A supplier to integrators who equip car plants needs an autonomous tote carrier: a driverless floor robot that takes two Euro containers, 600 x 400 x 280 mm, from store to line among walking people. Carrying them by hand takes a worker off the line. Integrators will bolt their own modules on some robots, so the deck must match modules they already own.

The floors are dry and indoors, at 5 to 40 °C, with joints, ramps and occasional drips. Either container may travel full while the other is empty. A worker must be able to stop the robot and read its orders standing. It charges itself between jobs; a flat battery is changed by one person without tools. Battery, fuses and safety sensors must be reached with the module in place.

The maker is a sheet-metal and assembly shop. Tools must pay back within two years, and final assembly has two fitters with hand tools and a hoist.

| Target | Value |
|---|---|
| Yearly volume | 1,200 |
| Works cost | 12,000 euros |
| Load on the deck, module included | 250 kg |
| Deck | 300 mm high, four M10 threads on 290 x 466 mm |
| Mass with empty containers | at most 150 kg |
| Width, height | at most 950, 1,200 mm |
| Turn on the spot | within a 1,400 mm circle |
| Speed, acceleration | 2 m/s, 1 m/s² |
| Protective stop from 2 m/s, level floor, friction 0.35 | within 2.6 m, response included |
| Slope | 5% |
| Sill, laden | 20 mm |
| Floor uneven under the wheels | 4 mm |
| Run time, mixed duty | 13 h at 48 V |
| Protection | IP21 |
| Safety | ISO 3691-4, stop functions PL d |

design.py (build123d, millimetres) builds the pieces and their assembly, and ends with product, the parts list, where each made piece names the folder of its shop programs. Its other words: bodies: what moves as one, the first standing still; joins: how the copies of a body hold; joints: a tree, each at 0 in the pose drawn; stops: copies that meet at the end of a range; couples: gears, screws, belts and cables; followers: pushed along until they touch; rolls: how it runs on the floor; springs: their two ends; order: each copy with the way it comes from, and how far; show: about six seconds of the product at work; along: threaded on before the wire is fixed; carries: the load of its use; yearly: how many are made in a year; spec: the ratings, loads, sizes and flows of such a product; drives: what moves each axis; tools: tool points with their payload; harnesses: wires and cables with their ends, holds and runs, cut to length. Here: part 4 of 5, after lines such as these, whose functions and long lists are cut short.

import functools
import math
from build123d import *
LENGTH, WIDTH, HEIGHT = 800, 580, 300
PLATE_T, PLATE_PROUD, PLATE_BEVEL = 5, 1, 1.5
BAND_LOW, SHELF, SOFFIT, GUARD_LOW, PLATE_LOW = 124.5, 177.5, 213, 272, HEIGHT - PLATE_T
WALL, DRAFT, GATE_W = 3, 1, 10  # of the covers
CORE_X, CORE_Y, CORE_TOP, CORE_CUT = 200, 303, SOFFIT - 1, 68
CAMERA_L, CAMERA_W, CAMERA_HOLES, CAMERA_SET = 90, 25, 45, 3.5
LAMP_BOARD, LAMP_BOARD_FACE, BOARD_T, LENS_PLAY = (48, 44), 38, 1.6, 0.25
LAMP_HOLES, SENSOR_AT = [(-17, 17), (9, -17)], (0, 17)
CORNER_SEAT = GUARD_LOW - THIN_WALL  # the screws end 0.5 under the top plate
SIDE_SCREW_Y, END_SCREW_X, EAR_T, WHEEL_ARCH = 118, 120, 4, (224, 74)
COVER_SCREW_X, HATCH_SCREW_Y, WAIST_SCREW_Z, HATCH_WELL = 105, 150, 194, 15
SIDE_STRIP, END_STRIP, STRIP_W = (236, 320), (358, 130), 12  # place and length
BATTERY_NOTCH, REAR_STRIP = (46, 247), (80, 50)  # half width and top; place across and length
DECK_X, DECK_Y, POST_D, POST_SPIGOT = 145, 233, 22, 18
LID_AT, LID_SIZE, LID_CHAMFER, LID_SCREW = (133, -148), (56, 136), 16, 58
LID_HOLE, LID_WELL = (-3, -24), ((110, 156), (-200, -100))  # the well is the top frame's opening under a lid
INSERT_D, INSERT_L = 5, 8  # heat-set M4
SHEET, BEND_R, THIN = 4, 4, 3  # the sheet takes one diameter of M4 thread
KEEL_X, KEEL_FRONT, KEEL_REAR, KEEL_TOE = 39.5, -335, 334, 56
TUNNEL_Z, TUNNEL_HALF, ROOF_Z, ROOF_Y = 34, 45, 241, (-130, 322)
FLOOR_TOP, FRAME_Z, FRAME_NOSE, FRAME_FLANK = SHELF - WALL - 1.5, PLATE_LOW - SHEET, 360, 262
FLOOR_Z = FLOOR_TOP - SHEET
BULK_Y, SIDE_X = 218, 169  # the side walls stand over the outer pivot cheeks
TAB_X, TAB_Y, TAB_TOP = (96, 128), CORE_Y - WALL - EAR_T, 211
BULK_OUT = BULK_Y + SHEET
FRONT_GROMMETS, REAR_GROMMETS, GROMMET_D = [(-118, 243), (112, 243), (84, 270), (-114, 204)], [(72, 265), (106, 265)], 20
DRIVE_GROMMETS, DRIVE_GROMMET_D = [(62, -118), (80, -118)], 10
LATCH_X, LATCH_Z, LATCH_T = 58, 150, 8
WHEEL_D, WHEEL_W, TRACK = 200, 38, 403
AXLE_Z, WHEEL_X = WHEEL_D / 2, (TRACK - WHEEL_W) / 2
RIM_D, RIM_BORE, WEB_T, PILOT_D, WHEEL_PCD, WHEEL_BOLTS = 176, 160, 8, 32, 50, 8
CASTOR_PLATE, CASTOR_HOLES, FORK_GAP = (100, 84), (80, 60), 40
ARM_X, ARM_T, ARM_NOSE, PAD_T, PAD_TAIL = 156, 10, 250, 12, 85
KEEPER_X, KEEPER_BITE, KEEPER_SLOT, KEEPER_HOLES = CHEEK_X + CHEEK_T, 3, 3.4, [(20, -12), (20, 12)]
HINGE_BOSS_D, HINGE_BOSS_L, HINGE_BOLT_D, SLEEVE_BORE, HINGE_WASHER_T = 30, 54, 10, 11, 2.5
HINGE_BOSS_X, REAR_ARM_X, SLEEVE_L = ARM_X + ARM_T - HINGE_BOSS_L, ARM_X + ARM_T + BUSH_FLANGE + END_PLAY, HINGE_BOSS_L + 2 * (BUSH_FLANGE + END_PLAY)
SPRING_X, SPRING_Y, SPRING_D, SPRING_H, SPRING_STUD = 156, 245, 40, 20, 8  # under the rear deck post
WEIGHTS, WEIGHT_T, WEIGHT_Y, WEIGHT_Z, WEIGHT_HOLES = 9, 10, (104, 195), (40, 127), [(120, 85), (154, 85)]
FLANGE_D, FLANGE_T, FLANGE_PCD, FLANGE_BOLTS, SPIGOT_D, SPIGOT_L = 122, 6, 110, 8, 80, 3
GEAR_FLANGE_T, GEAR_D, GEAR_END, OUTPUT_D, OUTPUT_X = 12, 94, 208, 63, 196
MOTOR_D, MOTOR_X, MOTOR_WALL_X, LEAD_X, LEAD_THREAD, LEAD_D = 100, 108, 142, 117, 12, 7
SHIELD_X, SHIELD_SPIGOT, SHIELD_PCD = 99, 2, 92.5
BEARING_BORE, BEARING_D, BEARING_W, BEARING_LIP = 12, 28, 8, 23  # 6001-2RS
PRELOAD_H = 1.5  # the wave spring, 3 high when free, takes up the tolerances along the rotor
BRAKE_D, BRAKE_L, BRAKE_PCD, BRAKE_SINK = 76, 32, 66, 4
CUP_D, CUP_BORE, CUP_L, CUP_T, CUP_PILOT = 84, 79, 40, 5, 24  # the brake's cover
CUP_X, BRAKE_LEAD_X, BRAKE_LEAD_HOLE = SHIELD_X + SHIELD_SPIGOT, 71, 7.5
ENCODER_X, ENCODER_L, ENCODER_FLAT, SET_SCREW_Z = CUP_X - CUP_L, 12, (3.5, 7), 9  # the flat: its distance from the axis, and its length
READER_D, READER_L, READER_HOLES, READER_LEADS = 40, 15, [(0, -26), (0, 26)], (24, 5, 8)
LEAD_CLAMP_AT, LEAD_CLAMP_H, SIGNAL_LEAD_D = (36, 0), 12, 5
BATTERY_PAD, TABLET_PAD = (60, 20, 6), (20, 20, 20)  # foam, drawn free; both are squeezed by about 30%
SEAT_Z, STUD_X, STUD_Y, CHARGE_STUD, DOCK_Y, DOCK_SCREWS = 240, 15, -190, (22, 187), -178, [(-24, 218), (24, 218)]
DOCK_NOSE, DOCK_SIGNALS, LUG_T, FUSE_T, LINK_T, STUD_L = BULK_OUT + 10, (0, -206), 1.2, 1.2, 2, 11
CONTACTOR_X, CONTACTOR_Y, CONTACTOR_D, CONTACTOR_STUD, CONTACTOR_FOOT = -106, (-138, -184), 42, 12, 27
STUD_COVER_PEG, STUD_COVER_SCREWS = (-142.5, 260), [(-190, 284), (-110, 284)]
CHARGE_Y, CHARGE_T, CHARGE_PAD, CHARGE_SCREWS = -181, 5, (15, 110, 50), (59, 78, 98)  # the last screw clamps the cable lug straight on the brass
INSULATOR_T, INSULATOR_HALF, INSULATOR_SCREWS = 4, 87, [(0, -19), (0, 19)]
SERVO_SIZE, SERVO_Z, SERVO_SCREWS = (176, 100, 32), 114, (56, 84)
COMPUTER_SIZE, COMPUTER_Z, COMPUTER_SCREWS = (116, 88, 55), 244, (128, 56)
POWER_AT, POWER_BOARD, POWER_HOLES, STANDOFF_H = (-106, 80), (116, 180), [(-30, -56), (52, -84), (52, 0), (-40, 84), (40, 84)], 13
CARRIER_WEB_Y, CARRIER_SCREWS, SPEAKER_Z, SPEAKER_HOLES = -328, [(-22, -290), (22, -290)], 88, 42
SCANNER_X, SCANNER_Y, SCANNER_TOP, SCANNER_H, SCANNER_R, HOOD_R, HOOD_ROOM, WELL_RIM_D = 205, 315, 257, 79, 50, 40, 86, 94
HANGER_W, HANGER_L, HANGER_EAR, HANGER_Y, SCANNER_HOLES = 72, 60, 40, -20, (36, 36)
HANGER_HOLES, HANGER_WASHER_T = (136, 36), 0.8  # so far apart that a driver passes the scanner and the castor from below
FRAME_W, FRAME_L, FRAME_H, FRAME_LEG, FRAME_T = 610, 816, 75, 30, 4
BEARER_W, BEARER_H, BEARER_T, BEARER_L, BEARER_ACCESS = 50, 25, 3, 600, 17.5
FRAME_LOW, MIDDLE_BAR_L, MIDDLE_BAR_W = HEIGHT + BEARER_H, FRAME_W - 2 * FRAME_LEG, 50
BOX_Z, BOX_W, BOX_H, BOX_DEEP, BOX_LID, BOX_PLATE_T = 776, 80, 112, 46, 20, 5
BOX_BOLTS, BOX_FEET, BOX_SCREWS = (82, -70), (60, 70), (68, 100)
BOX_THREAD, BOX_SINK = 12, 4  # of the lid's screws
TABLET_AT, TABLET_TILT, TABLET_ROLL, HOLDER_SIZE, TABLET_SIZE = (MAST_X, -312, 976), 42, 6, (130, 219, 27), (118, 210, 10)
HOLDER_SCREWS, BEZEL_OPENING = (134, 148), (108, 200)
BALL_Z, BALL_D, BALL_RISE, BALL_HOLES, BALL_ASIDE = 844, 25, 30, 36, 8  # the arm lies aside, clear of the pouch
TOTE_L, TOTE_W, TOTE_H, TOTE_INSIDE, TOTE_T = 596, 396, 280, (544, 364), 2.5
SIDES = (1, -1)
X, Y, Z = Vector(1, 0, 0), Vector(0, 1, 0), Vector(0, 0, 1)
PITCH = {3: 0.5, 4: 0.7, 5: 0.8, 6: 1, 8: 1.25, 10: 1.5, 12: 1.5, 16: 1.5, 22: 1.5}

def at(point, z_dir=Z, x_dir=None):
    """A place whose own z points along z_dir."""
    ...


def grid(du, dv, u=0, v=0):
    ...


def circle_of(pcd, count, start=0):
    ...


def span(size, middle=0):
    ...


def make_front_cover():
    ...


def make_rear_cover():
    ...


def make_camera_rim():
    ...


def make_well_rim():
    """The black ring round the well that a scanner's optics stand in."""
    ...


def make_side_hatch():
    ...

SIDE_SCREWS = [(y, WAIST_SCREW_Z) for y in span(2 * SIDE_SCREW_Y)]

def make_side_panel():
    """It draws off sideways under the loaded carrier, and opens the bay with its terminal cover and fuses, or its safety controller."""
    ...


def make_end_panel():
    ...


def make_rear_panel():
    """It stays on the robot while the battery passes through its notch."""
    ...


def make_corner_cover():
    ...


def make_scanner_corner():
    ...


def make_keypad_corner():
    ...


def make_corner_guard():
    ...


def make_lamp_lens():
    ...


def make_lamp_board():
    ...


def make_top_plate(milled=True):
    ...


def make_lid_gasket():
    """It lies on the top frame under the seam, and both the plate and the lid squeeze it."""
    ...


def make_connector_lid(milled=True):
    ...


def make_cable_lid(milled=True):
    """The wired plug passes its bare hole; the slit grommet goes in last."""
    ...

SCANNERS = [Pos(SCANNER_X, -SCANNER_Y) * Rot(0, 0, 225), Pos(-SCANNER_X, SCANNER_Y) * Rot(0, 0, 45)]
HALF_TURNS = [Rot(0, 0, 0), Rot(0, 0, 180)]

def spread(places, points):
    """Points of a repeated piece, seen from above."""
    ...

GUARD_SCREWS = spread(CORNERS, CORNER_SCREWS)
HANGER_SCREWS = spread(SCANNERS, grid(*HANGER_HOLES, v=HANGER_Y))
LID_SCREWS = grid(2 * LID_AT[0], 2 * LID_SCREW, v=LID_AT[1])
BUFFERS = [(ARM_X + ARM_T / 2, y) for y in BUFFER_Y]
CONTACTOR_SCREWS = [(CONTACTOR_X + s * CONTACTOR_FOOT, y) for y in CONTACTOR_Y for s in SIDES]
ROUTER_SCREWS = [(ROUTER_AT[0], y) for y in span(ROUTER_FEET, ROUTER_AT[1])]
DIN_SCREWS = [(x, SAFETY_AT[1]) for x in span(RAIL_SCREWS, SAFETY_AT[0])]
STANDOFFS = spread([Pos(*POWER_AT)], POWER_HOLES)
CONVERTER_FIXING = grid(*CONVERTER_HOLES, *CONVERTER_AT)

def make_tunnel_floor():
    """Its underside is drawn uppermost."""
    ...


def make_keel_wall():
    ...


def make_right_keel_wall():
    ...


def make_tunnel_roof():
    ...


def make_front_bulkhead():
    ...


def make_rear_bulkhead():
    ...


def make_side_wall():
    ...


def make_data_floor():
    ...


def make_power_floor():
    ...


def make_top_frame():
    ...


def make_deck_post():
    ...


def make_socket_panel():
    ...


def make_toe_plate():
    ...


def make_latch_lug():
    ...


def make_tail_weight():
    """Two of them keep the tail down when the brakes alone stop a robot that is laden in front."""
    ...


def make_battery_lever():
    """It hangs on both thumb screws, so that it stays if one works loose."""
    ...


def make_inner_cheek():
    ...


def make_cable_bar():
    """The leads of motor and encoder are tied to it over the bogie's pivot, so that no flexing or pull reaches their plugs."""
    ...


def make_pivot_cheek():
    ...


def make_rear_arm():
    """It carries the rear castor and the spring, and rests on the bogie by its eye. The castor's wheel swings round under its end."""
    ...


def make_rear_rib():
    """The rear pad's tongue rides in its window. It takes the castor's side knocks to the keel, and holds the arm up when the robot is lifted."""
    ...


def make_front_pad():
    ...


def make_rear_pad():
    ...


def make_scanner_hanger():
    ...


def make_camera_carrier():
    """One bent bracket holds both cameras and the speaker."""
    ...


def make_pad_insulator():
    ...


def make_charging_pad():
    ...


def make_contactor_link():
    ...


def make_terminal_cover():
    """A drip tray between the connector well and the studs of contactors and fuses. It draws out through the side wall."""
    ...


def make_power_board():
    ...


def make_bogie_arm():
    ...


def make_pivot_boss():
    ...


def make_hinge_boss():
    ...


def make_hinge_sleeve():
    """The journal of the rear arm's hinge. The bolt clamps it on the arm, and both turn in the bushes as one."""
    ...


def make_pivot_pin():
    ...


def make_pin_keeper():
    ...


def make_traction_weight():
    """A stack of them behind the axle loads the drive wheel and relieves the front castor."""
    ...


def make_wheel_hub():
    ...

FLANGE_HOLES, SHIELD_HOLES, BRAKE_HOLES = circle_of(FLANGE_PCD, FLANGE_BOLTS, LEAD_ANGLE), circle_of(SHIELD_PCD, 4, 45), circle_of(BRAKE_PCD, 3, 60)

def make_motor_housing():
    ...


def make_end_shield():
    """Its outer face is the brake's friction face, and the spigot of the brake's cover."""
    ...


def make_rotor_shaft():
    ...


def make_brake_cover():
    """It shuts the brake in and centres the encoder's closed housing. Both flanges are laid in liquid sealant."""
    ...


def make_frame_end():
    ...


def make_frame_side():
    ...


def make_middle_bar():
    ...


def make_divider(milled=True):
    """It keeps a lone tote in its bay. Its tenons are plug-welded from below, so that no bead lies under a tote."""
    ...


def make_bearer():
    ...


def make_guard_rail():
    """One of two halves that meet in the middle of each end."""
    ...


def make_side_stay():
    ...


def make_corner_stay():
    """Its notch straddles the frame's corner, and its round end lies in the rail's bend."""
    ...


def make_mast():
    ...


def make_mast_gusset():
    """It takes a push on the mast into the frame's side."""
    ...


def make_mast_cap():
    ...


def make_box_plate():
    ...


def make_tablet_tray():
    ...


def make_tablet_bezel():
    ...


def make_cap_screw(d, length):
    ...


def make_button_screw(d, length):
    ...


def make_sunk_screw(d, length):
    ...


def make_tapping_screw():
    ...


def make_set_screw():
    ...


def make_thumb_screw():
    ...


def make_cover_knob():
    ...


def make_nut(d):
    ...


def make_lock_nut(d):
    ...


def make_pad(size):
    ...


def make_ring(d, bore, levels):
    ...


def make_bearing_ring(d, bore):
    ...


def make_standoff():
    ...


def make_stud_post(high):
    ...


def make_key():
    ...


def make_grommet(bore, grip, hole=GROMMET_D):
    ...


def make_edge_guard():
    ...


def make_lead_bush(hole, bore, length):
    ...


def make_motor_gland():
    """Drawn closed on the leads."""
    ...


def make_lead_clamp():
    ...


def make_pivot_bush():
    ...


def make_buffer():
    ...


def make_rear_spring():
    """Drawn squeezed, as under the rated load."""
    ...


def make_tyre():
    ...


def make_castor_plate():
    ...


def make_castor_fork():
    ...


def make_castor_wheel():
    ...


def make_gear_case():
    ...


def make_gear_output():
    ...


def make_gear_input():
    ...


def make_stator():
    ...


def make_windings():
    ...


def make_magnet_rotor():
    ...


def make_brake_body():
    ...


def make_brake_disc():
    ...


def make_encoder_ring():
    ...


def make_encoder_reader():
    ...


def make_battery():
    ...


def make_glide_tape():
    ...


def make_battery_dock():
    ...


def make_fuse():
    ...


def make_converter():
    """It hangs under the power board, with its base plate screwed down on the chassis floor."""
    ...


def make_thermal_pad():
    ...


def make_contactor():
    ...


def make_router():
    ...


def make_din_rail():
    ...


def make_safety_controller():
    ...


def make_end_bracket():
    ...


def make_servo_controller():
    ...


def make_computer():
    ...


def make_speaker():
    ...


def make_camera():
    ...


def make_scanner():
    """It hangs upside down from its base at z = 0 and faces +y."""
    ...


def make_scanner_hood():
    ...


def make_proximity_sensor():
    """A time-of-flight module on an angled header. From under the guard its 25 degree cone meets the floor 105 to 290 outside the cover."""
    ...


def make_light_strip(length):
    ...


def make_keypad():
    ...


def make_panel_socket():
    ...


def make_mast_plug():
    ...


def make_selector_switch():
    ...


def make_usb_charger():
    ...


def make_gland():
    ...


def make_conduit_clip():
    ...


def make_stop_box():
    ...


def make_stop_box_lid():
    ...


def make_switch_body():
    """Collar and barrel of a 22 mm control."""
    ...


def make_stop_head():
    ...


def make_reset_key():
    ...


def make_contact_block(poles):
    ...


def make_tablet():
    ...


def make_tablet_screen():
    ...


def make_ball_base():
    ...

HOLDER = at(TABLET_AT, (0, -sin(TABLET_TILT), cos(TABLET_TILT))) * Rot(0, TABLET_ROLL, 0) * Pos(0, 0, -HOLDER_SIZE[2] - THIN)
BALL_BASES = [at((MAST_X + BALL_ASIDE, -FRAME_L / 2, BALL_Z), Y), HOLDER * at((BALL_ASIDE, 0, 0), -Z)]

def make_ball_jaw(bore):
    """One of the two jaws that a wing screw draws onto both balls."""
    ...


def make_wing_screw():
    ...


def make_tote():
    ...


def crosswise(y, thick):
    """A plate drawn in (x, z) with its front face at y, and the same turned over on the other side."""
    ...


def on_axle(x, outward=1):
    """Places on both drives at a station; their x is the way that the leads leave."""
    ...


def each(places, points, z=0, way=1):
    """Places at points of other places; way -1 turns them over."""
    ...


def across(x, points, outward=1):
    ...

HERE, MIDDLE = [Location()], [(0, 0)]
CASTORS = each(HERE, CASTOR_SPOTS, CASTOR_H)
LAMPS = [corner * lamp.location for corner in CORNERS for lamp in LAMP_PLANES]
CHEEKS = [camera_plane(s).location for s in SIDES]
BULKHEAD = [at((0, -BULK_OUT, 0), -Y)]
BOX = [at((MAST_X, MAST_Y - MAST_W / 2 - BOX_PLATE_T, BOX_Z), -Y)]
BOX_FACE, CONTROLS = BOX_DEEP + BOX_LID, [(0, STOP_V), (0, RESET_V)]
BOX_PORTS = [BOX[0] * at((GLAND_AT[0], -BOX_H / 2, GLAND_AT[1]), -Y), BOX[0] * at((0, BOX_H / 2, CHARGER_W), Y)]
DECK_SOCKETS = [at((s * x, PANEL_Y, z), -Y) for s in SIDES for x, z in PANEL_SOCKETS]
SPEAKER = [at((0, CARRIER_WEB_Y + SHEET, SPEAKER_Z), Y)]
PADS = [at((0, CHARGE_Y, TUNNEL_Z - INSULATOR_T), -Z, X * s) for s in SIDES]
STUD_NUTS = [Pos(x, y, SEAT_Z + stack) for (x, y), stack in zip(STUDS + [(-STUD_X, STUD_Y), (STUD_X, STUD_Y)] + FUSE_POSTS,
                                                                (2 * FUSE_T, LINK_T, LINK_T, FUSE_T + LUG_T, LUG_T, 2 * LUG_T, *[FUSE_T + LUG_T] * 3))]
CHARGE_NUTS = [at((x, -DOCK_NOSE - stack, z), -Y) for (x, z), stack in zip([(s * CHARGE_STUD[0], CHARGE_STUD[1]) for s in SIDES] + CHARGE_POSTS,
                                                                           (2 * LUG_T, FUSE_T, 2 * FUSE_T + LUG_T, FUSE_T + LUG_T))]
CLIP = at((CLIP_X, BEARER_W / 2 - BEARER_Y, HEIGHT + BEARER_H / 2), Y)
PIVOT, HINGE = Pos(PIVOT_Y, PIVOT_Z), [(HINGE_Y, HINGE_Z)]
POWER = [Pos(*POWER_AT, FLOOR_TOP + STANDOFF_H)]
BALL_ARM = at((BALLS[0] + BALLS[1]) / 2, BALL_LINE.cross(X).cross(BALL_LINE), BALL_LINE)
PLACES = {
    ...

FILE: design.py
    "Lid grommet": each([Pos(*LID_AT)], [LID_HOLE], PLATE_LOW),
    "Grommet": each(BULKHEAD, FRONT_GROMMETS, -SHEET) + each(crosswise(BULK_Y, SHEET), REAR_GROMMETS),
    "Drive grommet": each(HERE, [(s * x, y) for s in SIDES for x, y in DRIVE_GROMMETS], FLOOR_Z),
    "Standoff": each(HERE, STANDOFFS, FLOOR_TOP),
    "Mast plug": each(DECK_SOCKETS[:1], MIDDLE, 13),
    "Conduit gland": BOX_PORTS[:1],
    "Conduit clip": [CLIP],
    "USB charger": BOX_PORTS[1:],
    "Stop body": each(BOX, CONTROLS[:1], BOX_FACE),
    "Stop head": each(BOX, CONTROLS[:1], BOX_FACE),
    "Stop contacts": each(BOX, CONTROLS[:1], BOX_FACE),
    "Reset body": each(BOX, CONTROLS[1:], BOX_FACE),
    "Reset key": each(BOX, CONTROLS[1:], BOX_FACE),
    "Reset contacts": each(BOX, CONTROLS[1:], BOX_FACE),
    "Button nut": each(BOX, CONTROLS, BOX_FACE - WALL, -1),
    "Tablet": each([HOLDER], MIDDLE, HOLDER_SIZE[2] - TABLET_SIZE[2]),
    "Tablet screen": each([HOLDER], MIDDLE, HOLDER_SIZE[2] - TABLET_SIZE[2]),
    "Ball base": BALL_BASES,
    "Ball jaw": [BALL_ARM],
    "Threaded jaw": [BALL_ARM * Rot(180, 0, 0)],
    "Wing screw": [BALL_ARM * Pos(0, 0, 17)],
    "Tote": [Pos(0, s * ((TOTE_W + FRAME_T) / 2 + 1), FRAME_LOW + FRAME_T) for s in SIDES],
    "Lever knob": [at((s * LATCH_X, KEEL_REAR + SHEET, LATCH_Z), Y) for s in SIDES],
    "Cover knob": [at((s * COVER_SCREW_X, CORE_Y, WAIST_SCREW_Z), Y) for s in SIDES],
    "Bezel insert": each([HOLDER], grid(*HOLDER_SCREWS), HOLDER_SIZE[2]),
    "Tray insert": each(BALL_BASES[1:], [(0, v) for v in span(BALL_HOLES)]),
    "Buffer nut": each(HERE, [(s * x, y) for s in SIDES for x, y in BUFFERS], FLOOR_TOP),
    "Stud nut": STUD_NUTS + CHARGE_NUTS,
    "Pad nut": [p * at((x, 0, -grip), -Z) for p in PADS for x, grip in zip(CHARGE_SCREWS, (INSULATOR_T, INSULATOR_T, LUG_T))],
    "Encoder set screw": [p * at((ENCODER_FLAT[0] + 4, 0, SET_SCREW_Z), X) for p in on_axle(ENCODER_X, -1)],
    "Lamp screw": each(LAMPS, LAMP_HOLES, LAMP_BOARD_FACE - BOARD_T, -1),
    "Speaker screw": each(SPEAKER, grid(SPEAKER_HOLES, SPEAKER_HOLES), 2),
    "Deck bolt": each(HERE, grid(2 * DECK_X, 2 * DECK_Y), HEIGHT + BEARER_T),
    "Castor bolt": each(CASTORS, grid(*CASTOR_HOLES), -3, -1),
    "Weight bolt": across(ARM_X - WEIGHTS * WEIGHT_T, WEIGHT_HOLES, -1),
    "Hinge washer": across(REAR_ARM_X - SLEEVE_L, HINGE, -1),
    "Hinge bolt": across(REAR_ARM_X - SLEEVE_L - HINGE_WASHER_T, HINGE, -1),
    "Keeper screw": across(KEEPER_X + THIN, spread([PIVOT], KEEPER_HOLES)),
    "Wheel bolt": each(on_axle(WHEEL_X), circle_of(WHEEL_PCD, WHEEL_BOLTS), WHEEL_W),
    "Drive bolt": each(on_axle(ARM_X - FLANGE_T, -1), FLANGE_HOLES),
    "Shield screw": each(on_axle(CUP_X, -1), SHIELD_HOLES, CUP_T),
    "Brake screw": each(on_axle(SHIELD_X, -1), BRAKE_HOLES, BRAKE_L - BRAKE_SINK),
    "Reader screw": each(on_axle(ENCODER_X, -1), READER_HOLES, THIN),
    "Clamp screw": each(on_axle(ENCODER_X, -1), [LEAD_CLAMP_AT], LEAD_CLAMP_H),
    "Dock screw": each(BULKHEAD, DOCK_SCREWS),
    "Insulator screw": each([Pos(0, CHARGE_Y)], INSULATOR_SCREWS, TUNNEL_Z - INSULATOR_T, -1),
    "Pad screw": each(PADS, [(x, 0) for x in CHARGE_SCREWS], CHARGE_T),
    "Bay screw": each(HERE, CONTACTOR_SCREWS + ROUTER_SCREWS, FLOOR_TOP + SHEET),
    "Rail screw": each(HERE, DIN_SCREWS, FLOOR_TOP + 1),
    "Servo screw": each(BULKHEAD, grid(*SERVO_SCREWS, v=SERVO_Z), 7),
    "Computer screw": each(BULKHEAD, grid(*COMPUTER_SCREWS, v=COMPUTER_Z), SHEET),
    "Board screw": each(HERE, STANDOFFS, FLOOR_TOP + STANDOFF_H + BOARD_T),
    "Converter screw": each(POWER, CONVERTER_FIXING, BOARD_T),
    "Tray screw": across(SIDE_X + SHEET + WALL, STUD_COVER_SCREWS)[2:],
    "Camera screw": each(CHEEKS, [(0, v) for v in span(CAMERA_HOLES)], -CAMERA_SET - CAMERA_W - SHEET, -1),
    "Carrier screw": each(HERE, CARRIER_SCREWS, TUNNEL_Z + 2 * SHEET),
    "Scanner screw": each(SCANNERS, grid(*SCANNER_HOLES, v=HANGER_Y), SCANNER_TOP + SHEET),
    "Hanger washer": each(HERE, HANGER_SCREWS, FRAME_Z - SHEET, -1),
    "Hanger screw": each(HERE, HANGER_SCREWS, FRAME_Z - SHEET - HANGER_WASHER_T, -1),
    "Cover screw": [at((s * COVER_SCREW_X, -CORE_Y, WAIST_SCREW_Z), -Y) for s in SIDES],
    "Ear screw": [turn * at((s * END_SCREW_X, -TAB_Y - EAR_T, WAIST_SCREW_Z), -Y) for turn in HALF_TURNS for s in SIDES],
    "Hatch screw": across(SIDE_X + SHEET + WALL, [(s * HATCH_SCREW_Y, WAIST_SCREW_Z) for s in SIDES]),
    "Guard screw": each(HERE, GUARD_SCREWS, CORNER_SEAT, -1),
    "Panel screw": across(SIDE_X + SHEET + WALL, SIDE_SCREWS),
    "Lid screw": each(HERE, LID_SCREWS, HEIGHT),
    "Clip screw": each([CLIP], MIDDLE, 2),
    "Box plate washer": each(BOX, [(0, v) for v in BOX_BOLTS]),
    "Box plate bolt": each(BOX, [(0, v) for v in BOX_BOLTS], 1),
    "Box foot screw": each(BOX, grid(*BOX_FEET), WALL),
    "Box lid screw": each(BOX, grid(*BOX_SCREWS), BOX_FACE - BOX_SINK),
    "Ball screw": each(BALL_BASES, [(0, v) for v in span(BALL_HOLES)], 5),
    "Bezel screw": each([HOLDER], grid(*HOLDER_SCREWS), HOLDER_SIZE[2] + THIN),
}


def placed(name, piece):
    return [place * piece for place in PLACES[name]]


if __name__ == "__main__":
    assembly = Compound(children=[
        *placed("Tunnel floor", make_tunnel_floor()),  # Tunnel floor
        *placed("Keel wall", make_keel_wall()),  # Keel wall
        *placed("Right keel wall", make_right_keel_wall()),  # Right keel wall
        *placed("Tunnel roof", make_tunnel_roof()),  # Tunnel roof
        *placed("Front bulkhead", make_front_bulkhead()),  # Front bulkhead
        *placed("Rear bulkhead", make_rear_bulkhead()),  # Rear bulkhead
        *placed("Side wall", make_side_wall()),  # Side wall
        *placed("Data floor", make_data_floor()),  # Data floor
        *placed("Power floor", make_power_floor()),  # Power floor
        *placed("Top frame", make_top_frame()),  # Top frame
        *placed("Deck post", make_deck_post()),  # Deck post
        *placed("Socket panel", make_socket_panel()),  # Socket panel
        *placed("Toe plate", make_toe_plate()),  # Toe plate
        *placed("Latch lug", make_latch_lug()),  # Latch lug
        *placed("Tail weight", make_tail_weight()),  # Tail weight
        *placed("Inner cheek", make_inner_cheek()),  # Inner cheek
        *placed("Cable bar", make_cable_bar()),  # Cable bar
        *placed("Pivot cheek", make_pivot_cheek()),  # Pivot cheek
        *placed("Rear arm", make_rear_arm()),  # Rear arm
        *placed("Rear rib", make_rear_rib()),  # Rear rib
        *placed("Front pad", make_front_pad()),  # Front pad
        *placed("Rear pad", make_rear_pad()),  # Rear pad
        *placed("Bogie arm", make_bogie_arm()),  # Bogie arm
        *placed("Pivot boss", make_pivot_boss()),  # Pivot boss
        *placed("Hinge boss", make_hinge_boss()),  # Hinge boss
        *placed("Hinge sleeve", make_hinge_sleeve()),  # Hinge sleeve
        *placed("Pivot pin", make_pivot_pin()),  # Pivot pin
        *placed("Pin keeper", make_pin_keeper()),  # Pin keeper
        *placed("Traction weight", make_traction_weight()),  # Traction weight
        *placed("Wheel hub", make_wheel_hub()),  # Wheel hub
        *placed("Motor housing", make_motor_housing()),  # Motor housing
        *placed("End shield", make_end_shield()),  # End shield
        *placed("Rotor shaft", make_rotor_shaft()),  # Rotor shaft
        *placed("Brake cover", make_brake_cover()),  # Brake cover
        *placed("Battery lever", make_battery_lever()),  # Battery lever
        *placed("Scanner hanger", make_scanner_hanger()),  # Scanner hanger
        *placed("Camera carrier", make_camera_carrier()),  # Camera carrier
        *placed("Pad insulator", make_pad_insulator()),  # Pad insulator
        *placed("Charging pad", make_charging_pad()),  # Charging pad
        *placed("Contactor link", make_contactor_link()),  # Contactor link
        *placed("Terminal cover", make_terminal_cover()),  # Terminal cover
        *placed("Power board", make_power_board()),  # Power board
        *placed("Lamp board", make_lamp_board()),  # Lamp board
        *placed("Front cover", make_front_cover()),  # Front cover
        *placed("Camera rim", make_camera_rim()),  # Camera rim
        *placed("Well rim", make_well_rim()),  # Well rim
        *placed("Rear cover", make_rear_cover()),  # Rear cover
        *placed("Side hatch", make_side_hatch()),  # Side hatch
        *placed("Side panel", make_side_panel()),  # Side panel
        *placed("End panel", make_end_panel()),  # End panel
        *placed("Rear panel", make_rear_panel()),  # Rear panel
        *placed("Scanner corner", make_scanner_corner()),  # Scanner corner
        *placed("Keypad corner", make_keypad_corner()),  # Keypad corner
        *placed("Corner cover", make_corner_cover()),  # Corner cover
        *placed("Corner guard", make_corner_guard()),  # Corner guard
        *placed("Lamp lens", make_lamp_lens()),  # Lamp lens
        *placed("Top plate", make_top_plate()),  # Top plate
        *placed("Connector lid", make_connector_lid()),  # Connector lid
        *placed("Cable lid", make_cable_lid()),  # Cable lid
        *placed("Lid gasket", make_lid_gasket()),  # Lid gasket
        *placed("Frame end", make_frame_end()),  # Frame end
        *placed("Frame side", make_frame_side()),  # Frame side
        *placed("Middle bar", make_middle_bar()),  # Middle bar
        *placed("Divider", make_divider()),  # Divider

        *placed("Bearer", make_bearer()),  # Bearer
        *placed("Guard rail", make_guard_rail()),  # Guard rail
        *placed("Side stay", make_side_stay()),  # Side stay
        *placed("Corner stay", make_corner_stay()),  # Corner stay
        *placed("Mast", make_mast()),  # Mast
        *placed("Mast gusset", make_mast_gusset()),  # Mast gusset
        *placed("Mast cap", make_mast_cap()),  # Mast cap
        *placed("Box plate", make_box_plate()),  # Box plate
        *placed("Stop box", make_stop_box()),  # Stop box
        *placed("Stop box lid", make_stop_box_lid()),  # Stop box lid
        *placed("Tablet tray", make_tablet_tray()),  # Tablet tray
        *placed("Tablet bezel", make_tablet_bezel()),  # Tablet bezel
        *placed("Tyre", make_tyre()),  # Tyre
        *placed("Castor plate", make_castor_plate()),  # Castor plate
        *placed("Castor fork", make_castor_fork()),  # Castor fork
        *placed("Castor wheel", make_castor_wheel()),  # Castor wheel
        *placed("Pivot bush", make_pivot_bush()),  # Pivot bush
        *placed("Hinge bush", make_pivot_bush()),  # Hinge bush
        *placed("Rear spring", make_rear_spring()),  # Rear spring
        *placed("Bogie buffer", make_buffer()),  # Bogie buffer
        *placed("Gear case", make_gear_case()),  # Gear case
        *placed("Gear output", make_gear_output()),  # Gear output
        *placed("Gear input", make_gear_input()),  # Gear input
        *placed("Stator", make_stator()),  # Stator
        *placed("Windings", make_windings()),  # Windings
        *placed("Magnet rotor", make_magnet_rotor()),  # Magnet rotor
        *placed("Bearing inner ring", make_bearing_ring(17.1, BEARING_BORE)),  # Bearing inner ring
        *placed("Bearing outer ring", make_bearing_ring(BEARING_D, 17.2)),  # Bearing outer ring
        *placed("Preload washer", make_ring(27, 21, (0, PRELOAD_H))),  # Preload washer
        *placed("Key", make_key()),  # Key
        *placed("Brake body", make_brake_body()),  # Brake body
        *placed("Brake disc", make_brake_disc()),  # Brake disc
        *placed("Encoder ring", make_encoder_ring()),  # Encoder ring
        *placed("Encoder reader", make_encoder_reader()),  # Encoder reader
        *placed("Motor gland", make_motor_gland()),  # Motor gland
        *placed("Lead clamp", make_lead_clamp()),  # Lead clamp
        *placed("Brake bush", make_lead_bush(BRAKE_LEAD_HOLE, 4.4, 3)),  # Brake bush
        *placed("Glide tape", make_glide_tape()),  # Glide tape
        *placed("Battery", make_battery()),  # Battery
        *placed("Battery pad", make_pad(BATTERY_PAD)),  # Battery pad
        *placed("Tablet pad", make_pad(TABLET_PAD)),  # Tablet pad
        *placed("Edge guard", make_edge_guard()),  # Edge guard
        *placed("Battery dock", make_battery_dock()),  # Battery dock
        *placed("Main fuse", make_fuse()),  # Main fuse
        *placed("Board fuse", make_fuse()),  # Board fuse
        *placed("Branch fuse", make_fuse()),  # Branch fuse
        *placed("Charge fuse", make_fuse()),  # Charge fuse
        *placed("Fuse post", make_stud_post(SEAT_Z - FLOOR_TOP)),  # Fuse post
        *placed("Charge post", make_stud_post(DOCK_NOSE - BULK_OUT)),  # Charge post
        *placed("Converter", make_converter()),  # Converter
        *placed("Thermal pad", make_thermal_pad()),  # Thermal pad
        *placed("Contactor", make_contactor()),  # Contactor
        *placed("Router", make_router()),  # Router
        *placed("DIN rail", make_din_rail()),  # DIN rail
        *placed("End bracket", make_end_bracket()),  # End bracket
        *placed("Safety controller", make_safety_controller()),  # Safety controller
        *placed("Servo controller", make_servo_controller()),  # Servo controller
        *placed("Computer", make_computer()),  # Computer
        *placed("Speaker", make_speaker()),  # Speaker
        *placed("Camera", make_camera()),  # Camera
        *placed("Scanner", make_scanner()),  # Scanner
        *placed("Scanner hood", make_scanner_hood()),  # Scanner hood
        *placed("Proximity sensor", make_proximity_sensor()),  # Proximity sensor
        *placed("Side light", make_light_strip(SIDE_STRIP[1])),  # Side light
        *placed("End light", make_light_strip(END_STRIP[1])),  # End light
        *placed("Rear light", make_light_strip(REAR_STRIP[1])),  # Rear light
        *placed("Keypad", make_keypad()),  # Keypad
        *placed("Deck socket", make_panel_socket()),  # Deck socket
        *placed("Signal socket", make_panel_socket()),  # Signal socket
        *placed("Network socket", make_panel_socket()),  # Network socket
        *placed("Power socket", make_panel_socket()),  # Power socket
        *placed("Charging socket", make_panel_socket()),  # Charging socket
        *placed("Brake switch", make_selector_switch()),  # Brake switch
        *placed("Battery switch", make_selector_switch()),  # Battery switch
        *placed("Panel nut", make_nut(16)),  # Panel nut
        *placed("Lid grommet", make_grommet(6.5, PLATE_T)),  # Lid grommet
        *placed("Grommet", make_grommet(16, SHEET)),  # Grommet
        *placed("Drive grommet", make_grommet(5, SHEET, DRIVE_GROMMET_D)),  # Drive grommet
        *placed("Standoff", make_standoff()),  # Standoff
        *placed("Mast plug", make_mast_plug()),  # Mast plug
        *placed("Conduit gland", make_gland()),  # Conduit gland
        *placed("Conduit clip", make_conduit_clip()),  # Conduit clip
        *placed("USB charger", make_usb_charger()),  # USB charger
        *placed("Stop body", make_switch_body()),  # Stop body
        *placed("Stop head", make_stop_head()),  # Stop head
        *placed("Stop contacts", make_contact_block(2)),  # Stop contacts
        *placed("Reset body", make_switch_body()),  # Reset body
        *placed("Reset key", make_reset_key()),  # Reset key
        *placed("Reset contacts", make_contact_block(1)),  # Reset contacts
        *placed("Button nut", make_nut(22)),  # Button nut
        *placed("Tablet", make_tablet()),  # Tablet
        *placed("Tablet screen", make_tablet_screen()),  # Tablet screen
        *placed("Ball base", make_ball_base()),  # Ball base
        *placed("Ball jaw", make_ball_jaw(6.5)),  # Ball jaw
        *placed("Threaded jaw", make_ball_jaw(6)),  # Threaded jaw
        *placed("Wing screw", make_wing_screw()),  # Wing screw
        *placed("Tote", make_tote()),  # Tote
        *placed("Lever knob", make_thumb_screw()),  # Lever knob
        *placed("Cover knob", make_cover_knob()),  # Cover knob
        *placed("Bezel insert", make_ring(INSERT_D, 4, (-INSERT_L, 0))),  # Bezel insert
        *placed("Tray insert", make_ring(INSERT_D, 4, (-6, 0))),  # Tray insert
        *placed("Buffer nut", make_lock_nut(6)),  # Buffer nut
        *placed("Stud nut", make_lock_nut(6)),  # Stud nut
        *placed("Pad nut", make_lock_nut(5)),  # Pad nut
        *placed("Encoder set screw", make_set_screw()),  # Encoder set screw
        *placed("Lamp screw", make_tapping_screw()),  # Lamp screw
        *placed("Speaker screw", make_cap_screw(3, 6)),  # Speaker screw
        *placed("Deck bolt", make_cap_screw(10, 20)),  # Deck bolt
        *placed("Castor bolt", make_button_screw(8, 12)),  # Castor bolt
        *placed("Weight bolt", make_cap_screw(8, 100)),  # Weight bolt
        *placed("Hinge washer", make_ring(30, 10.5, (0, HINGE_WASHER_T))),  # Hinge washer
        *placed("Hinge bolt", make_cap_screw(HINGE_BOLT_D, 70)),  # Hinge bolt
        *placed("Keeper screw", make_button_screw(5, 8)),  # Keeper screw
        *placed("Wheel bolt", make_cap_screw(6, 16)),  # Wheel bolt
        *placed("Drive bolt", make_cap_screw(5, 25)),  # Drive bolt
        *placed("Shield screw", make_cap_screw(4, 20)),  # Shield screw
        *placed("Brake screw", make_cap_screw(4, 35)),  # Brake screw
        *placed("Reader screw", make_cap_screw(3, 8)),  # Reader screw
        *placed("Clamp screw", make_cap_screw(3, 16)),  # Clamp screw
        *placed("Dock screw", make_sunk_screw(4, 12)),  # Dock screw
        *placed("Insulator screw", make_sunk_screw(4, 8)),  # Insulator screw
        *placed("Pad screw", make_sunk_screw(5, 16)),  # Pad screw
        *placed("Bay screw", make_cap_screw(4, 8)),  # Bay screw
        *placed("Rail screw", make_cap_screw(4, 6)),  # Rail screw
        *placed("Servo screw", make_cap_screw(4, 12)),  # Servo screw
        *placed("Computer screw", make_cap_screw(4, 8)),  # Computer screw
        *placed("Board screw", make_cap_screw(3, 6)),  # Board screw
        *placed("Converter screw", make_cap_screw(3, 18)),  # Converter screw
        *placed("Tray screw", make_button_screw(4, 8)),  # Tray screw
        *placed("Camera screw", make_cap_screw(3, 8)),  # Camera screw
        *placed("Carrier screw", make_cap_screw(4, 8)),  # Carrier screw
        *placed("Scanner screw", make_button_screw(5, 10)),  # Scanner screw
        *placed("Hanger washer", make_ring(9, 4.3, (0, HANGER_WASHER_T))),  # Hanger washer
        *placed("Hanger screw", make_cap_screw(4, 8)),  # Hanger screw
        *placed("Cover screw", make_button_screw(4, 12)),  # Cover screw
        *placed("Ear screw", make_sunk_screw(4, 8)),  # Ear screw
        *placed("Hatch screw", make_button_screw(4, 8)),  # Hatch screw
        *placed("Guard screw", make_cap_screw(4, 25)),  # Guard screw
        *placed("Panel screw", make_button_screw(4, 8)),  # Panel screw
        *placed("Lid screw", make_sunk_screw(4, 10)),  # Lid screw
        *placed("Clip screw", make_button_screw(3, 6)),  # Clip screw
        *placed("Box plate washer", make_ring(12, 4.3, (0, 1))),  # Box plate washer
        *placed("Box plate bolt", make_button_screw(4, 10)),  # Box plate bolt
        *placed("Box foot screw", make_button_screw(4, 8)),  # Box foot screw
        *placed("Box lid screw", make_cap_screw(4, 25)),  # Box lid screw
        *placed("Ball screw", make_button_screw(4, 10)),  # Ball screw
        *placed("Bezel screw", make_button_screw(4, 10)),  # Bezel screw
    ])


# Pieces

STEEL, ALLOY = "mild steel S235", "aluminium 6061-T6"
CHASSIS_BLACK, IRON_GREY, YELLOW, BOX_YELLOW = "#26282b paint", "#52595d paint", "#e0b010 paint", "#c9bd2a plastic"
DECK_GREY = "dark grey anodised aluminium"
CASTOR = "low swivel castor with foot guard, top plate 100 x 84, 125 x 34 polyurethane, ball bearings, 150 kg"
BUSH = "flanged plain bush 20 x 23 x 16.5, PTFE-lined bronze"
GEAR = "planetary wheel gearbox 16:1, two stages, 60 N m peak, sealed double-row output bearing 4 kN"
MOTOR = "frameless servo motor 85 x 18, 48 V, 1.5 N m at 3100 rpm, 3.5 N m peak, with thermistor"
BRAKE = "spring-applied brake 1.2 N m, 24 V, bore 10, 76 x 32"  # twice what 5% of slope asks; a stronger one would tip a robot that is laden in front
ENCODER = "magnetic safety encoder in a sealed housing, D-bore 8, PL d: absolute output (BiSS) and independent incremental output, 8192 steps"
SCANNER = "safety laser scanner, 275 degrees, 3 m field, 16 field sets on four input pairs, system plug, PL d, 24 V 4 W"
ENCLOSURE = "push-button enclosure 80 x 112 x 66, IP65"
STOP = "emergency stop button 22 mm, 40 mm head, twist release, 2 NC, short contact block"
RESET = "push button 22 mm, momentary, flush, 1 NO, short contact block"
TABLET = "rugged tablet, 8 inch"
ARM = "double socket arm for 25 mm balls"


def made(folder, material, finish):
    return {"folder": folder, "material": material, "finish": finish}


def unit(name, material, finish, grams, **more):
    return {"bought": name, "material": material, "finish": finish, "grams": grams, **more}


def threaded(d, points, levels, plane=Plane.XY, male=False):
    return [{"male": male, "d": d, "pitch": PITCH[d], "from": list(plane.from_local_coords((u, v, levels[0]))), "to": list(plane.from_local_coords((u, v, levels[1])))}
            for u, v in points]


def post_threads(high):
    return threaded(4, MIDDLE, (0, -SHEET), male=True) + threaded(6, MIDDLE, (high, high + STUD_L), male=True)


BARREL_THREAD = threaded(16, MIDDLE, (0, -12), male=True)
DOCK_THREADS = (threaded(6, [(s * STUD_X, STUD_Y) for s in SIDES], (SEAT_Z, SEAT_Z + STUD_L), male=True)
                + threaded(6, [(s * CHARGE_STUD[0], CHARGE_STUD[1]) for s in SIDES], (DOCK_NOSE, DOCK_NOSE + STUD_L), Plane.XZ, male=True)
                + threaded(4, DOCK_SCREWS, (BULK_Y, BULK_Y - 12), Plane.XZ))

PIECES = {
    "Tunnel floor": made("tunnel_floor", STEEL, CHASSIS_BLACK),
    "Keel wall": made("keel_wall", STEEL, CHASSIS_BLACK),
    "Right keel wall": made("right_keel_wall", STEEL, CHASSIS_BLACK),
    "Tunnel roof": made("tunnel_roof", STEEL, CHASSIS_BLACK),
    "Front bulkhead": made("front_bulkhead", STEEL, CHASSIS_BLACK),
    "Rear bulkhead": made("rear_bulkhead", STEEL, CHASSIS_BLACK),
    "Side wall": made("side_wall", STEEL, CHASSIS_BLACK),
    "Data floor": made("data_floor", STEEL, CHASSIS_BLACK),
    "Power floor": made("power_floor", STEEL, CHASSIS_BLACK),
    "Top frame": made("top_frame", STEEL, CHASSIS_BLACK),
    "Deck post": made("deck_post", STEEL, CHASSIS_BLACK),
    "Socket panel": made("socket_panel", STEEL, CHASSIS_BLACK),
    "Toe plate": made("toe_plate", STEEL, CHASSIS_BLACK),
    "Latch lug": made("latch_lug", STEEL, CHASSIS_BLACK),
    "Tail weight": made("tail_weight", STEEL, CHASSIS_BLACK),
    "Inner cheek": made("inner_cheek", STEEL, CHASSIS_BLACK),
    "Cable bar": made("cable_bar", STEEL, CHASSIS_BLACK),
    "Pivot cheek": made("pivot_cheek", STEEL, CHASSIS_BLACK),
    "Rear arm": made("rear_arm", STEEL, CHASSIS_BLACK),
    "Rear rib": made("rear_rib", STEEL, CHASSIS_BLACK),
    "Front pad": made("front_pad", STEEL, CHASSIS_BLACK),
    "Rear pad": made("rear_pad", STEEL, CHASSIS_BLACK),
    "Bogie arm": made("bogie_arm", STEEL, CHASSIS_BLACK),
    "Pivot boss": made("pivot_boss", STEEL, CHASSIS_BLACK),
    "Hinge boss": made("hinge_boss", STEEL, CHASSIS_BLACK),
    "Hinge sleeve": made("hinge_sleeve", "steel C45", "blackened steel"),
    "Pivot pin": made("pivot_pin", "steel C45", "blackened steel"),
    "Pin keeper": made("pin_keeper", STEEL, "zinc steel"),
    "Traction weight": made("traction_weight", STEEL, "zinc steel"),
    "Wheel hub": made("wheel_hub", ALLOY, "aluminium"),
    "Motor housing": made("motor_housing", ALLOY, "black anodised aluminium"),
    "End shield": made("end_shield", "steel C45", "blackened steel"),
    "Rotor shaft": made("rotor_shaft", "steel C45", "steel"),
    "Brake cover": made("brake_cover", ALLOY, "black anodised aluminium"),
    "Battery lever": made("battery_lever", STEEL, "zinc steel"),
    "Scanner hanger": made("scanner_hanger", STEEL, "zinc steel"),
    "Camera carrier": made("camera_carrier", STEEL, CHASSIS_BLACK),
    "Pad insulator": made("pad_insulator", "acetal (POM)", "black plastic"),
    "Charging pad": made("charging_pad", "brass C260", "nickel"),
    "Contactor link": made("contactor_link", "copper", "tin"),
    "Terminal cover": made("terminal_cover", "PC-ABS V0", "black plastic"),
    "Power board": made("power_board", "FR4", "green"),
    "Lamp board": made("lamp_board", "FR4", "green"),
    "Front cover": made("front_cover", "PC-ABS", IRON_GREY),
    "Camera rim": made("camera_rim", ALLOY, "anodised aluminium"),
    "Well rim": made("well_rim", ALLOY, "black anodised aluminium"),
    "Rear cover": made("rear_cover", "PC-ABS", IRON_GREY),
    "Side hatch": made("side_hatch", "PC-ABS", IRON_GREY),
    "Side panel": made("side_panel", "PC-ABS", IRON_GREY),
    "End panel": made("end_panel", "PC-ABS", IRON_GREY),
    "Rear panel": made("rear_panel", "PC-ABS", IRON_GREY),
    "Scanner corner": made("scanner_corner", "PC-ABS", IRON_GREY),
    "Keypad corner": made("keypad_corner", "PC-ABS", IRON_GREY),
    "Corner cover": made("corner_cover", "PC-ABS", IRON_GREY),
    "Corner guard": made("corner_guard", "PP", "black plastic"),
    "Lamp lens": made("lamp_lens", "acrylic", "white plastic"),
    "Top plate": made("top_plate", ALLOY, DECK_GREY),
    "Connector lid": made("connector_lid", ALLOY, DECK_GREY),
    "Cable lid": made("cable_lid", ALLOY, DECK_GREY),
    "Lid gasket": made("lid_gasket", "foam", "black rubber"),  # closed-cell EPDM, self-adhesive
    "Frame end": made("frame_end", STEEL, YELLOW),
    "Frame side": made("frame_side", STEEL, YELLOW),
    "Middle bar": made("middle_bar", STEEL, YELLOW),
    "Divider": made("divider", STEEL, YELLOW),
    "Bearer": made("bearer", STEEL, YELLOW),
    "Guard rail": made("guard_rail", STEEL, YELLOW),
    "Side stay": made("side_stay", STEEL, YELLOW),
    "Corner stay": made("corner_stay", STEEL, YELLOW),
    "Mast": made("mast", STEEL, YELLOW),
    "Mast gusset": made("mast_gusset", STEEL, YELLOW),
    "Mast cap": made("mast_cap", STEEL, YELLOW),
    "Box plate": made("box_plate", STEEL, "black paint"),
    "Tablet tray": made("tablet_tray", "PC-ABS", "black plastic"),
    "Tablet bezel": made("tablet_bezel", "acetal (POM)", "black plastic"),
    "Tyre": unit("press-on polyurethane tyre 200 x 38 on a steel band, bore 176, 300 kg", "polyurethane", "black rubber", 560),
    "Castor plate": unit(CASTOR, "steel", "black paint", 300),
    "Castor fork": unit(CASTOR, "steel", "black paint", 510),
    "Castor wheel": unit(CASTOR, "polyurethane on aluminium", "black rubber", 720),
    "Pivot bush": unit(BUSH, "bronze", "bronze", 18),
    "Hinge bush": unit(BUSH, "bronze", "bronze", 18),
    "Rear spring": unit(f"rubber buffer {SPRING_D} x {SPRING_H}, 55 Shore A, 330 N/mm, {SPRING_H} mm free, with stud M8 x 10", "rubber NR", "black rubber", 48,
                        threads=threaded(SPRING_STUD, MIDDLE, (0, -ARM_T), male=True)),
    "Bogie buffer": unit("rubber buffer 25 x 12, 70 Shore A, with stud M6 x 12", "rubber NR", "black rubber", 14, threads=threaded(6, MIDDLE, (0, 12), male=True)),
    "Gear case": unit(GEAR, "steel", "blackened steel", 1900, threads=threaded(5, FLANGE_HOLES, (0, GEAR_FLANGE_T))),
    "Gear output": unit(GEAR, "steel", "steel", 620, threads=threaded(6, circle_of(WHEEL_PCD, WHEEL_BOLTS), (0, -12))),
    "Gear input": unit(GEAR, "steel", "steel", 90),
    "Stator": unit(MOTOR, "laminated silicon steel", "steel", 230),
    "Windings": unit(MOTOR, "copper, potted", "copper", 85),
    "Magnet rotor": unit(MOTOR, "steel ring with neodymium magnets", "nickel", 155),
    "Bearing inner ring": {"bought": "BEARING 6001"},
    "Bearing outer ring": {"bought": "BEARING 6001"},
    "Preload washer": unit("wave spring washer 27 x 21 x 0.3 for a 28 mm bearing, 3 high when free, 60 N at 1.5", "spring steel", "blackened steel", 0.6),
    "Key": unit("parallel key DIN 6885 A 3 x 3 x 10", "steel", "steel", 0.7),
    "Brake body": unit(BRAKE, "steel", "zinc steel", 597),
    "Brake disc": unit(BRAKE, "steel hub, aluminium disc with linings", "black", 53),
    "Encoder ring": unit(ENCODER, "steel", "black", 19, threads=threaded(3, [(0, SET_SCREW_Z)], (7.5, ENCODER_FLAT[0]), Plane.YZ)),
    "Encoder reader": unit(ENCODER, "aluminium", "aluminium", 45),
    "Motor gland": unit("cable gland M12 x 1.5 for 4 to 7.5 mm, with strain relief", "brass", "nickel", 11, threads=threaded(LEAD_THREAD, MIDDLE, (0, -6), male=True)),
    "Lead clamp": unit("twin cable clamp 2 x 5 mm", "PA6", "black plastic", 1.7),
    "Brake bush": unit("cable bush 4.4 x 7.5", "rubber EPDM", "black rubber", 0.3),
    "Glide tape": unit("self-adhesive glide tape 19 x 0.5, 545 long", "UHMW-PE", "white plastic", 5),
    "Battery": unit("lithium NMC battery pack 48 V 36 Ah with BMS protection, thermistor, CAN, enable loop and interlocked charge port that wakes the BMS", "aluminium", "#303338 paint", 12000),
    "Battery pad": unit("self-adhesive EPDM foam pad 60 x 20 x 6", "foam", "black rubber", 1),
    "Tablet pad": unit("self-adhesive EPDM foam pad 20 x 20 x 20", "foam", "black rubber", 1),
    "Edge guard": unit("self-adhesive edge guard 5 x 8, 76 long", "PVC", "black plastic", 1),
    "Battery dock": unit("blind-mate battery connector, 4 poles of 80 A with M6 studs, 8 signal contacts", "PA6-GF30", "black plastic", 260, threads=DOCK_THREADS),
    "Main fuse": unit("bolt-down fuse 50 A 70 V, SF 30", "copper", "tin", 8),
    "Board fuse": unit("bolt-down fuse 20 A 70 V, SF 30", "copper", "tin", 8),
    "Branch fuse": unit("bolt-down fuse 16 A 70 V, SF 30", "copper", "tin", 8),
    "Charge fuse": unit("bolt-down fuse 40 A 70 V, SF 30", "copper", "tin", 8),
    "Fuse post": unit("insulating post 13 x 67 with an M6 stud and an M4 foot", "PBT-GF30", "red plastic", 19, threads=post_threads(SEAT_Z - FLOOR_TOP)),
    "Charge post": unit("insulating post 13 x 10 with an M6 stud and an M4 foot", "PBT-GF30", "red plastic", 6, threads=post_threads(DOCK_NOSE - BULK_OUT)),
    "Converter": unit("quarter-brick DC converter with base plate and enable pin, 36-75 V in, 24 V 8.3 A out, 91%", "aluminium", "black plastic", 85),
    "Thermal pad": unit("self-adhesive thermal pad for a quarter brick, 0.3 thick, 3 W/mK", "silicone", "grey rubber", 1.5),
    "Contactor": unit("sealed DC contactor 100 A, coil 24 V 3 W with suppressor and mirror contact", "PA6-GF30", "black plastic", 280, threads=threaded(6, [(s * CONTACTOR_STUD, 0) for s in SIDES], (SEAT_Z - FLOOR_TOP, SEAT_Z - FLOOR_TOP + STUD_L), male=True)),
    "Router": unit("industrial router, 2.4 and 5 GHz, 5 ports, 24 V 6 W", "aluminium", "#3b5f8f paint", 290),
    "DIN rail": unit("mounting rail EN 60715 35 x 7.5, 102 long", "steel", "zinc steel", 37),
    "End bracket": unit("snap-on end bracket for a 35 mm rail, 6 wide", "PA6", "grey plastic", 6),
    "Safety controller": unit("safety controller with Ethernet, two encoder inputs, four pairs of field outputs, two-pole brake outputs, current-limited supplies and rail clip, PL d, 24 V 6 W", "PC", "#f0c800 plastic", 480),
    "Servo controller": unit("two-axis servo controller 48 V, 2 x 15 A (40 A peak), safe torque off, BiSS and thermistor inputs, screw-locked 41 A motor plugs", "aluminium", "aluminium", 850),
    "Computer": unit("fanless computer with two antennas, 24 V 30 W", "aluminium", "dark grey paint", 900),
    "Speaker": unit("loudspeaker 52 mm, 4 ohm 3 W", "steel", "black", 70),
    "Camera": unit("stereo depth camera 90 x 25 x 25, USB-C", "aluminium", "black", 72, threads=threaded(3, [(0, v) for v in span(CAMERA_HOLES)], (-CAMERA_W, 5 - CAMERA_W))),
    "Scanner": unit(SCANNER, "aluminium", "#f0c800 paint", 560, threads=threaded(5, grid(*SCANNER_HOLES, v=HANGER_Y), (0, -9))),
    "Scanner hood": unit(SCANNER, "PC", "black plastic", 110),
    "Proximity sensor": unit("time-of-flight proximity module, 5 V, I2C, angled header", "PC", "black plastic", 1.5),
    "Side light": unit("addressable RGB LED strip in an opal diffuser, 320 long, 5 V 1.5 W", "PC", "#2a4dff plastic", 45),
    "End light": unit("addressable RGB LED strip in an opal diffuser, 130 long, 5 V 0.6 W", "PC", "#2a4dff plastic", 20),
    "Rear light": unit("addressable RGB LED strip in an opal diffuser, 50 long, 5 V 0.3 W", "PC", "#2a4dff plastic", 8),
    "Keypad": unit("self-adhesive button panel, 4 keys on two commons, 3 NO and 1 NC", "PC", "dark grey plastic", 25),
    "Deck socket": unit("M12 panel socket, 8 poles, A-coded, M16 x 1.5", "brass", "nickel", 22, threads=BARREL_THREAD),
    "Signal socket": unit("M12 panel socket, 12 poles, A-coded, M16 x 1.5", "brass", "nickel", 22, threads=BARREL_THREAD),
    "Network socket": unit("M12 panel socket, X-coded, M16 x 1.5", "brass", "nickel", 22, threads=BARREL_THREAD),
    "Power socket": unit("M12 power panel socket, T-coded, 63 V 12 A, M16 x 1.5", "brass", "nickel", 24, threads=BARREL_THREAD),
    "Charging socket": unit("M12 power panel socket, L-coded, 4 poles, 63 V 16 A, M16 x 1.5", "brass", "nickel", 24, threads=BARREL_THREAD),
    "Brake switch": unit("selector switch 16 mm, 1 NO, 24 V", "PA6", "black plastic", 15, threads=BARREL_THREAD),
    "Battery switch": unit("selector switch 16 mm, 1 NO, 24 V", "PA6", "red plastic", 15, threads=BARREL_THREAD),
    "Panel nut": unit("panel nut M16 x 1.5", "brass", "nickel", 3, threads=threaded(16, MIDDLE, (0, 3))),
    "Lid grommet": unit("slit push-in rubber grommet 20 x 6.5 x 5", "rubber EPDM", "black rubber", 3),
    "Grommet": unit("push-in rubber grommet 20 x 16 x 4", "rubber EPDM", "black rubber", 1.5),
    "Drive grommet": unit("push-in rubber strain relief grommet 10 x 5 x 4", "rubber EPDM", "black rubber", 1),
    "Standoff": unit("hexagon standoff M3 x 13, male and female", "brass", "brass", 2.6, threads=threaded(3, MIDDLE, (0, -4), male=True) + threaded(3, MIDDLE, (STANDOFF_H, STANDOFF_H - 7))),
    "Mast plug": unit("M12 cable plug, 8 poles", "PA6", "black plastic", 18),
    "Conduit gland": unit("conduit gland M16 x 1.5", "PA6", "black plastic", 8, threads=threaded(16, MIDDLE, (0, -8), male=True)),
    "Conduit clip": unit("conduit clip, size 12", "PA6", "black plastic", 3),
    "USB charger": unit("potted panel USB charger with panel seal, 24 V to 5 V 2 A", "PA6", "black plastic", 25, threads=threaded(16, MIDDLE, (0, -8), male=True)),
    "Stop box": unit(f"{ENCLOSURE}: base with two M16 knock-outs and M4 brass threads", "PC", BOX_YELLOW, 125, threads=threaded(4, grid(*BOX_SCREWS), (BOX_DEEP, BOX_DEEP - BOX_THREAD))),
    "Stop box lid": unit(f"{ENCLOSURE}: lid with two 22 mm holes", "PC", BOX_YELLOW, 55),
    "Stop body": unit(STOP, "PA6", "black plastic", 14, threads=threaded(22, MIDDLE, (0, -11), male=True)),
    "Stop head": unit(STOP, "PA6", "#b5262c plastic", 14),
    "Stop contacts": unit(STOP, "PA6", "grey plastic", 28),
    "Reset body": unit(RESET, "PA6", "black plastic", 12, threads=threaded(22, MIDDLE, (0, -11), male=True)),
    "Reset key": unit(RESET, "PC", "#5d6672 plastic", 2.5),
    "Reset contacts": unit(RESET, "PA6", "grey plastic", 19),
    "Button nut": unit("fixing nut M22 x 1.5", "PA6", "grey plastic", 3, threads=threaded(22, MIDDLE, (0, 5))),
    "Tablet": unit(TABLET, "PC-ABS", "black plastic", 370),
    "Tablet screen": unit(TABLET, "glass", "#e9edf0 plastic", 60),
    "Ball base": unit("25 mm mounting ball on a diamond base", "aluminium", "black paint", 50),
    "Ball jaw": unit(ARM, "aluminium", "black paint", 60),
    "Threaded jaw": unit(ARM, "aluminium", "black paint", 60, threads=threaded(6, MIDDLE, (7.5, 17))),
    "Wing screw": unit(ARM, "steel", "black plastic", 20, threads=threaded(6, MIDDLE, (0, -34), male=True)),
    "Tote": unit("Euro container 600 x 400 x 280", "PP", "#33383f plastic", 2700, prop=True),
    "Lever knob": unit("knurled thumb screw DIN 464 M6 x 10", "steel", "zinc steel", 28, threads=threaded(6, MIDDLE, (0, -10), male=True)),
    "Cover knob": unit("knurled panel screw M4 x 12, knob 16 x 34", "steel", "black plastic", 14, threads=threaded(4, MIDDLE, (0, -12), male=True)),
    "Bezel insert": {"bought": "INSERT M4x8"},
    "Tray insert": {"bought": "INSERT M4x6"},
    "Buffer nut": {"bought": "ISO7040 M6"},
    "Stud nut": {"bought": "ISO7040 M6"},
    "Pad nut": {"bought": "ISO7040 M5"},
    "Encoder set screw": {"bought": "ISO4026 M3x4"},
    "Lamp screw": {"bought": "TAPPING 2.9x9.5"},
    "Speaker screw": {"bought": "ISO4762 M3x6"},
    "Deck bolt": {"bought": "ISO4762 M10x20"},
    "Castor bolt": {"bought": "ISO7380 M8x12"},
    "Weight bolt": {"bought": "ISO4762 M8x100"},
    "Hinge washer": unit("large washer ISO 7093 M10, 300 HV", "steel", "zinc steel", 12),
    "Hinge bolt": {"bought": "ISO4762 M10x70"},  # 12.9, tightened to 65 N m
    "Keeper screw": {"bought": "ISO7380 M5x8"},
    "Wheel bolt": {"bought": "ISO4762 M6x16"},
    "Drive bolt": {"bought": "ISO4762 M5x25"},
    "Shield screw": {"bought": "ISO4762 M4x20"},
    "Brake screw": {"bought": "ISO4762 M4x35"},
    "Reader screw": {"bought": "ISO4762 M3x8"},
    "Clamp screw": {"bought": "ISO4762 M3x16"},
    "Dock screw": {"bought": "ISO10642 M4x12"},
    "Insulator screw": {"bought": "ISO10642 M4x8"},
    "Pad screw": {"bought": "ISO10642 M5x16"},
    "Bay screw": {"bought": "ISO4762 M4x8"},
    "Rail screw": {"bought": "ISO4762 M4x6"},
    "Servo screw": {"bought": "ISO4762 M4x12"},
    "Computer screw": {"bought": "ISO4762 M4x8"},
    "Board screw": {"bought": "ISO4762 M3x6"},
    "Converter screw": {"bought": "ISO4762 M3x18"},
    "Tray screw": {"bought": "ISO7380 M4x8"},
    "Camera screw": {"bought": "ISO4762 M3x8"},
    "Carrier screw": {"bought": "ISO4762 M4x8"},
    "Scanner screw": {"bought": "ISO7380 M5x10"},
    "Hanger washer": {"bought": "ISO7089 M4"},
    "Hanger screw": {"bought": "ISO4762 M4x8"},
    "Cover screw": {"bought": "ISO7380 M4x12"},
    "Ear screw": {"bought": "ISO10642 M4x8"},
    "Hatch screw": {"bought": "ISO7380 M4x8"},
    "Guard screw": {"bought": "ISO4762 M4x25"},
    "Panel screw": {"bought": "ISO7380 M4x8"},
    "Lid screw": {"bought": "ISO10642 M4x10"},
    "Clip screw": {"bought": "ISO7380 M3x6"},
    "Box plate washer": unit("large washer ISO 7093 M4", "steel", "zinc steel", 0.8),
    "Box plate bolt": {"bought": "ISO7380 M4x10", "finish": "zinc steel"},
    "Box foot screw": {"bought": "ISO7380 M4x8"},
    "Box lid screw": {"bought": "ISO4762 M4x25"},
    "Ball screw": {"bought": "ISO7380 M4x10"},
    "Bezel screw": {"bought": "ISO7380 M4x10", "finish": "zinc steel"},
}


# Bodies, joints and joins. Side 1 is the robot's left, at +x.

def every(*names):
    return [f"{name}-{k + 1}" for name in names for k in range(len(PLACES[name]))]


def share(number, count, *names):
    """The copies that belong to one of several like groups."""
    return [copy for name in names for k, copy in enumerate(every(name)) if k * count // len(PLACES[name]) == number - 1]


def pairs(first, second, how):
    """Joins between the copies of two pieces, shared out evenly."""
    a, b = every(first), every(second)
    count = max(len(a), len(b))
    return [[a[k * len(a) // count], b[k * len(b) // count], how] for k in range(count)]


HANDS = {1: ("left", 1), 2: ("right", -1)}
FLOORS = {1: "Data floor-1", 2: "Power floor-1"}
KEELS = {1: "Keel wall-1", 2: "Right keel wall-1"}
CASTOR_NAMES = ["front left", "front right", "rear left", "rear right"]
CORNER_COVERS = ["Scanner corner-1", "Keypad corner-1", "Scanner corner-2", "Corner cover-1"]

bodies, joints, stops, couples, followers, springs, drives = {"chassis": ["Tunnel floor-1"]}, [], [], [], [], [], []
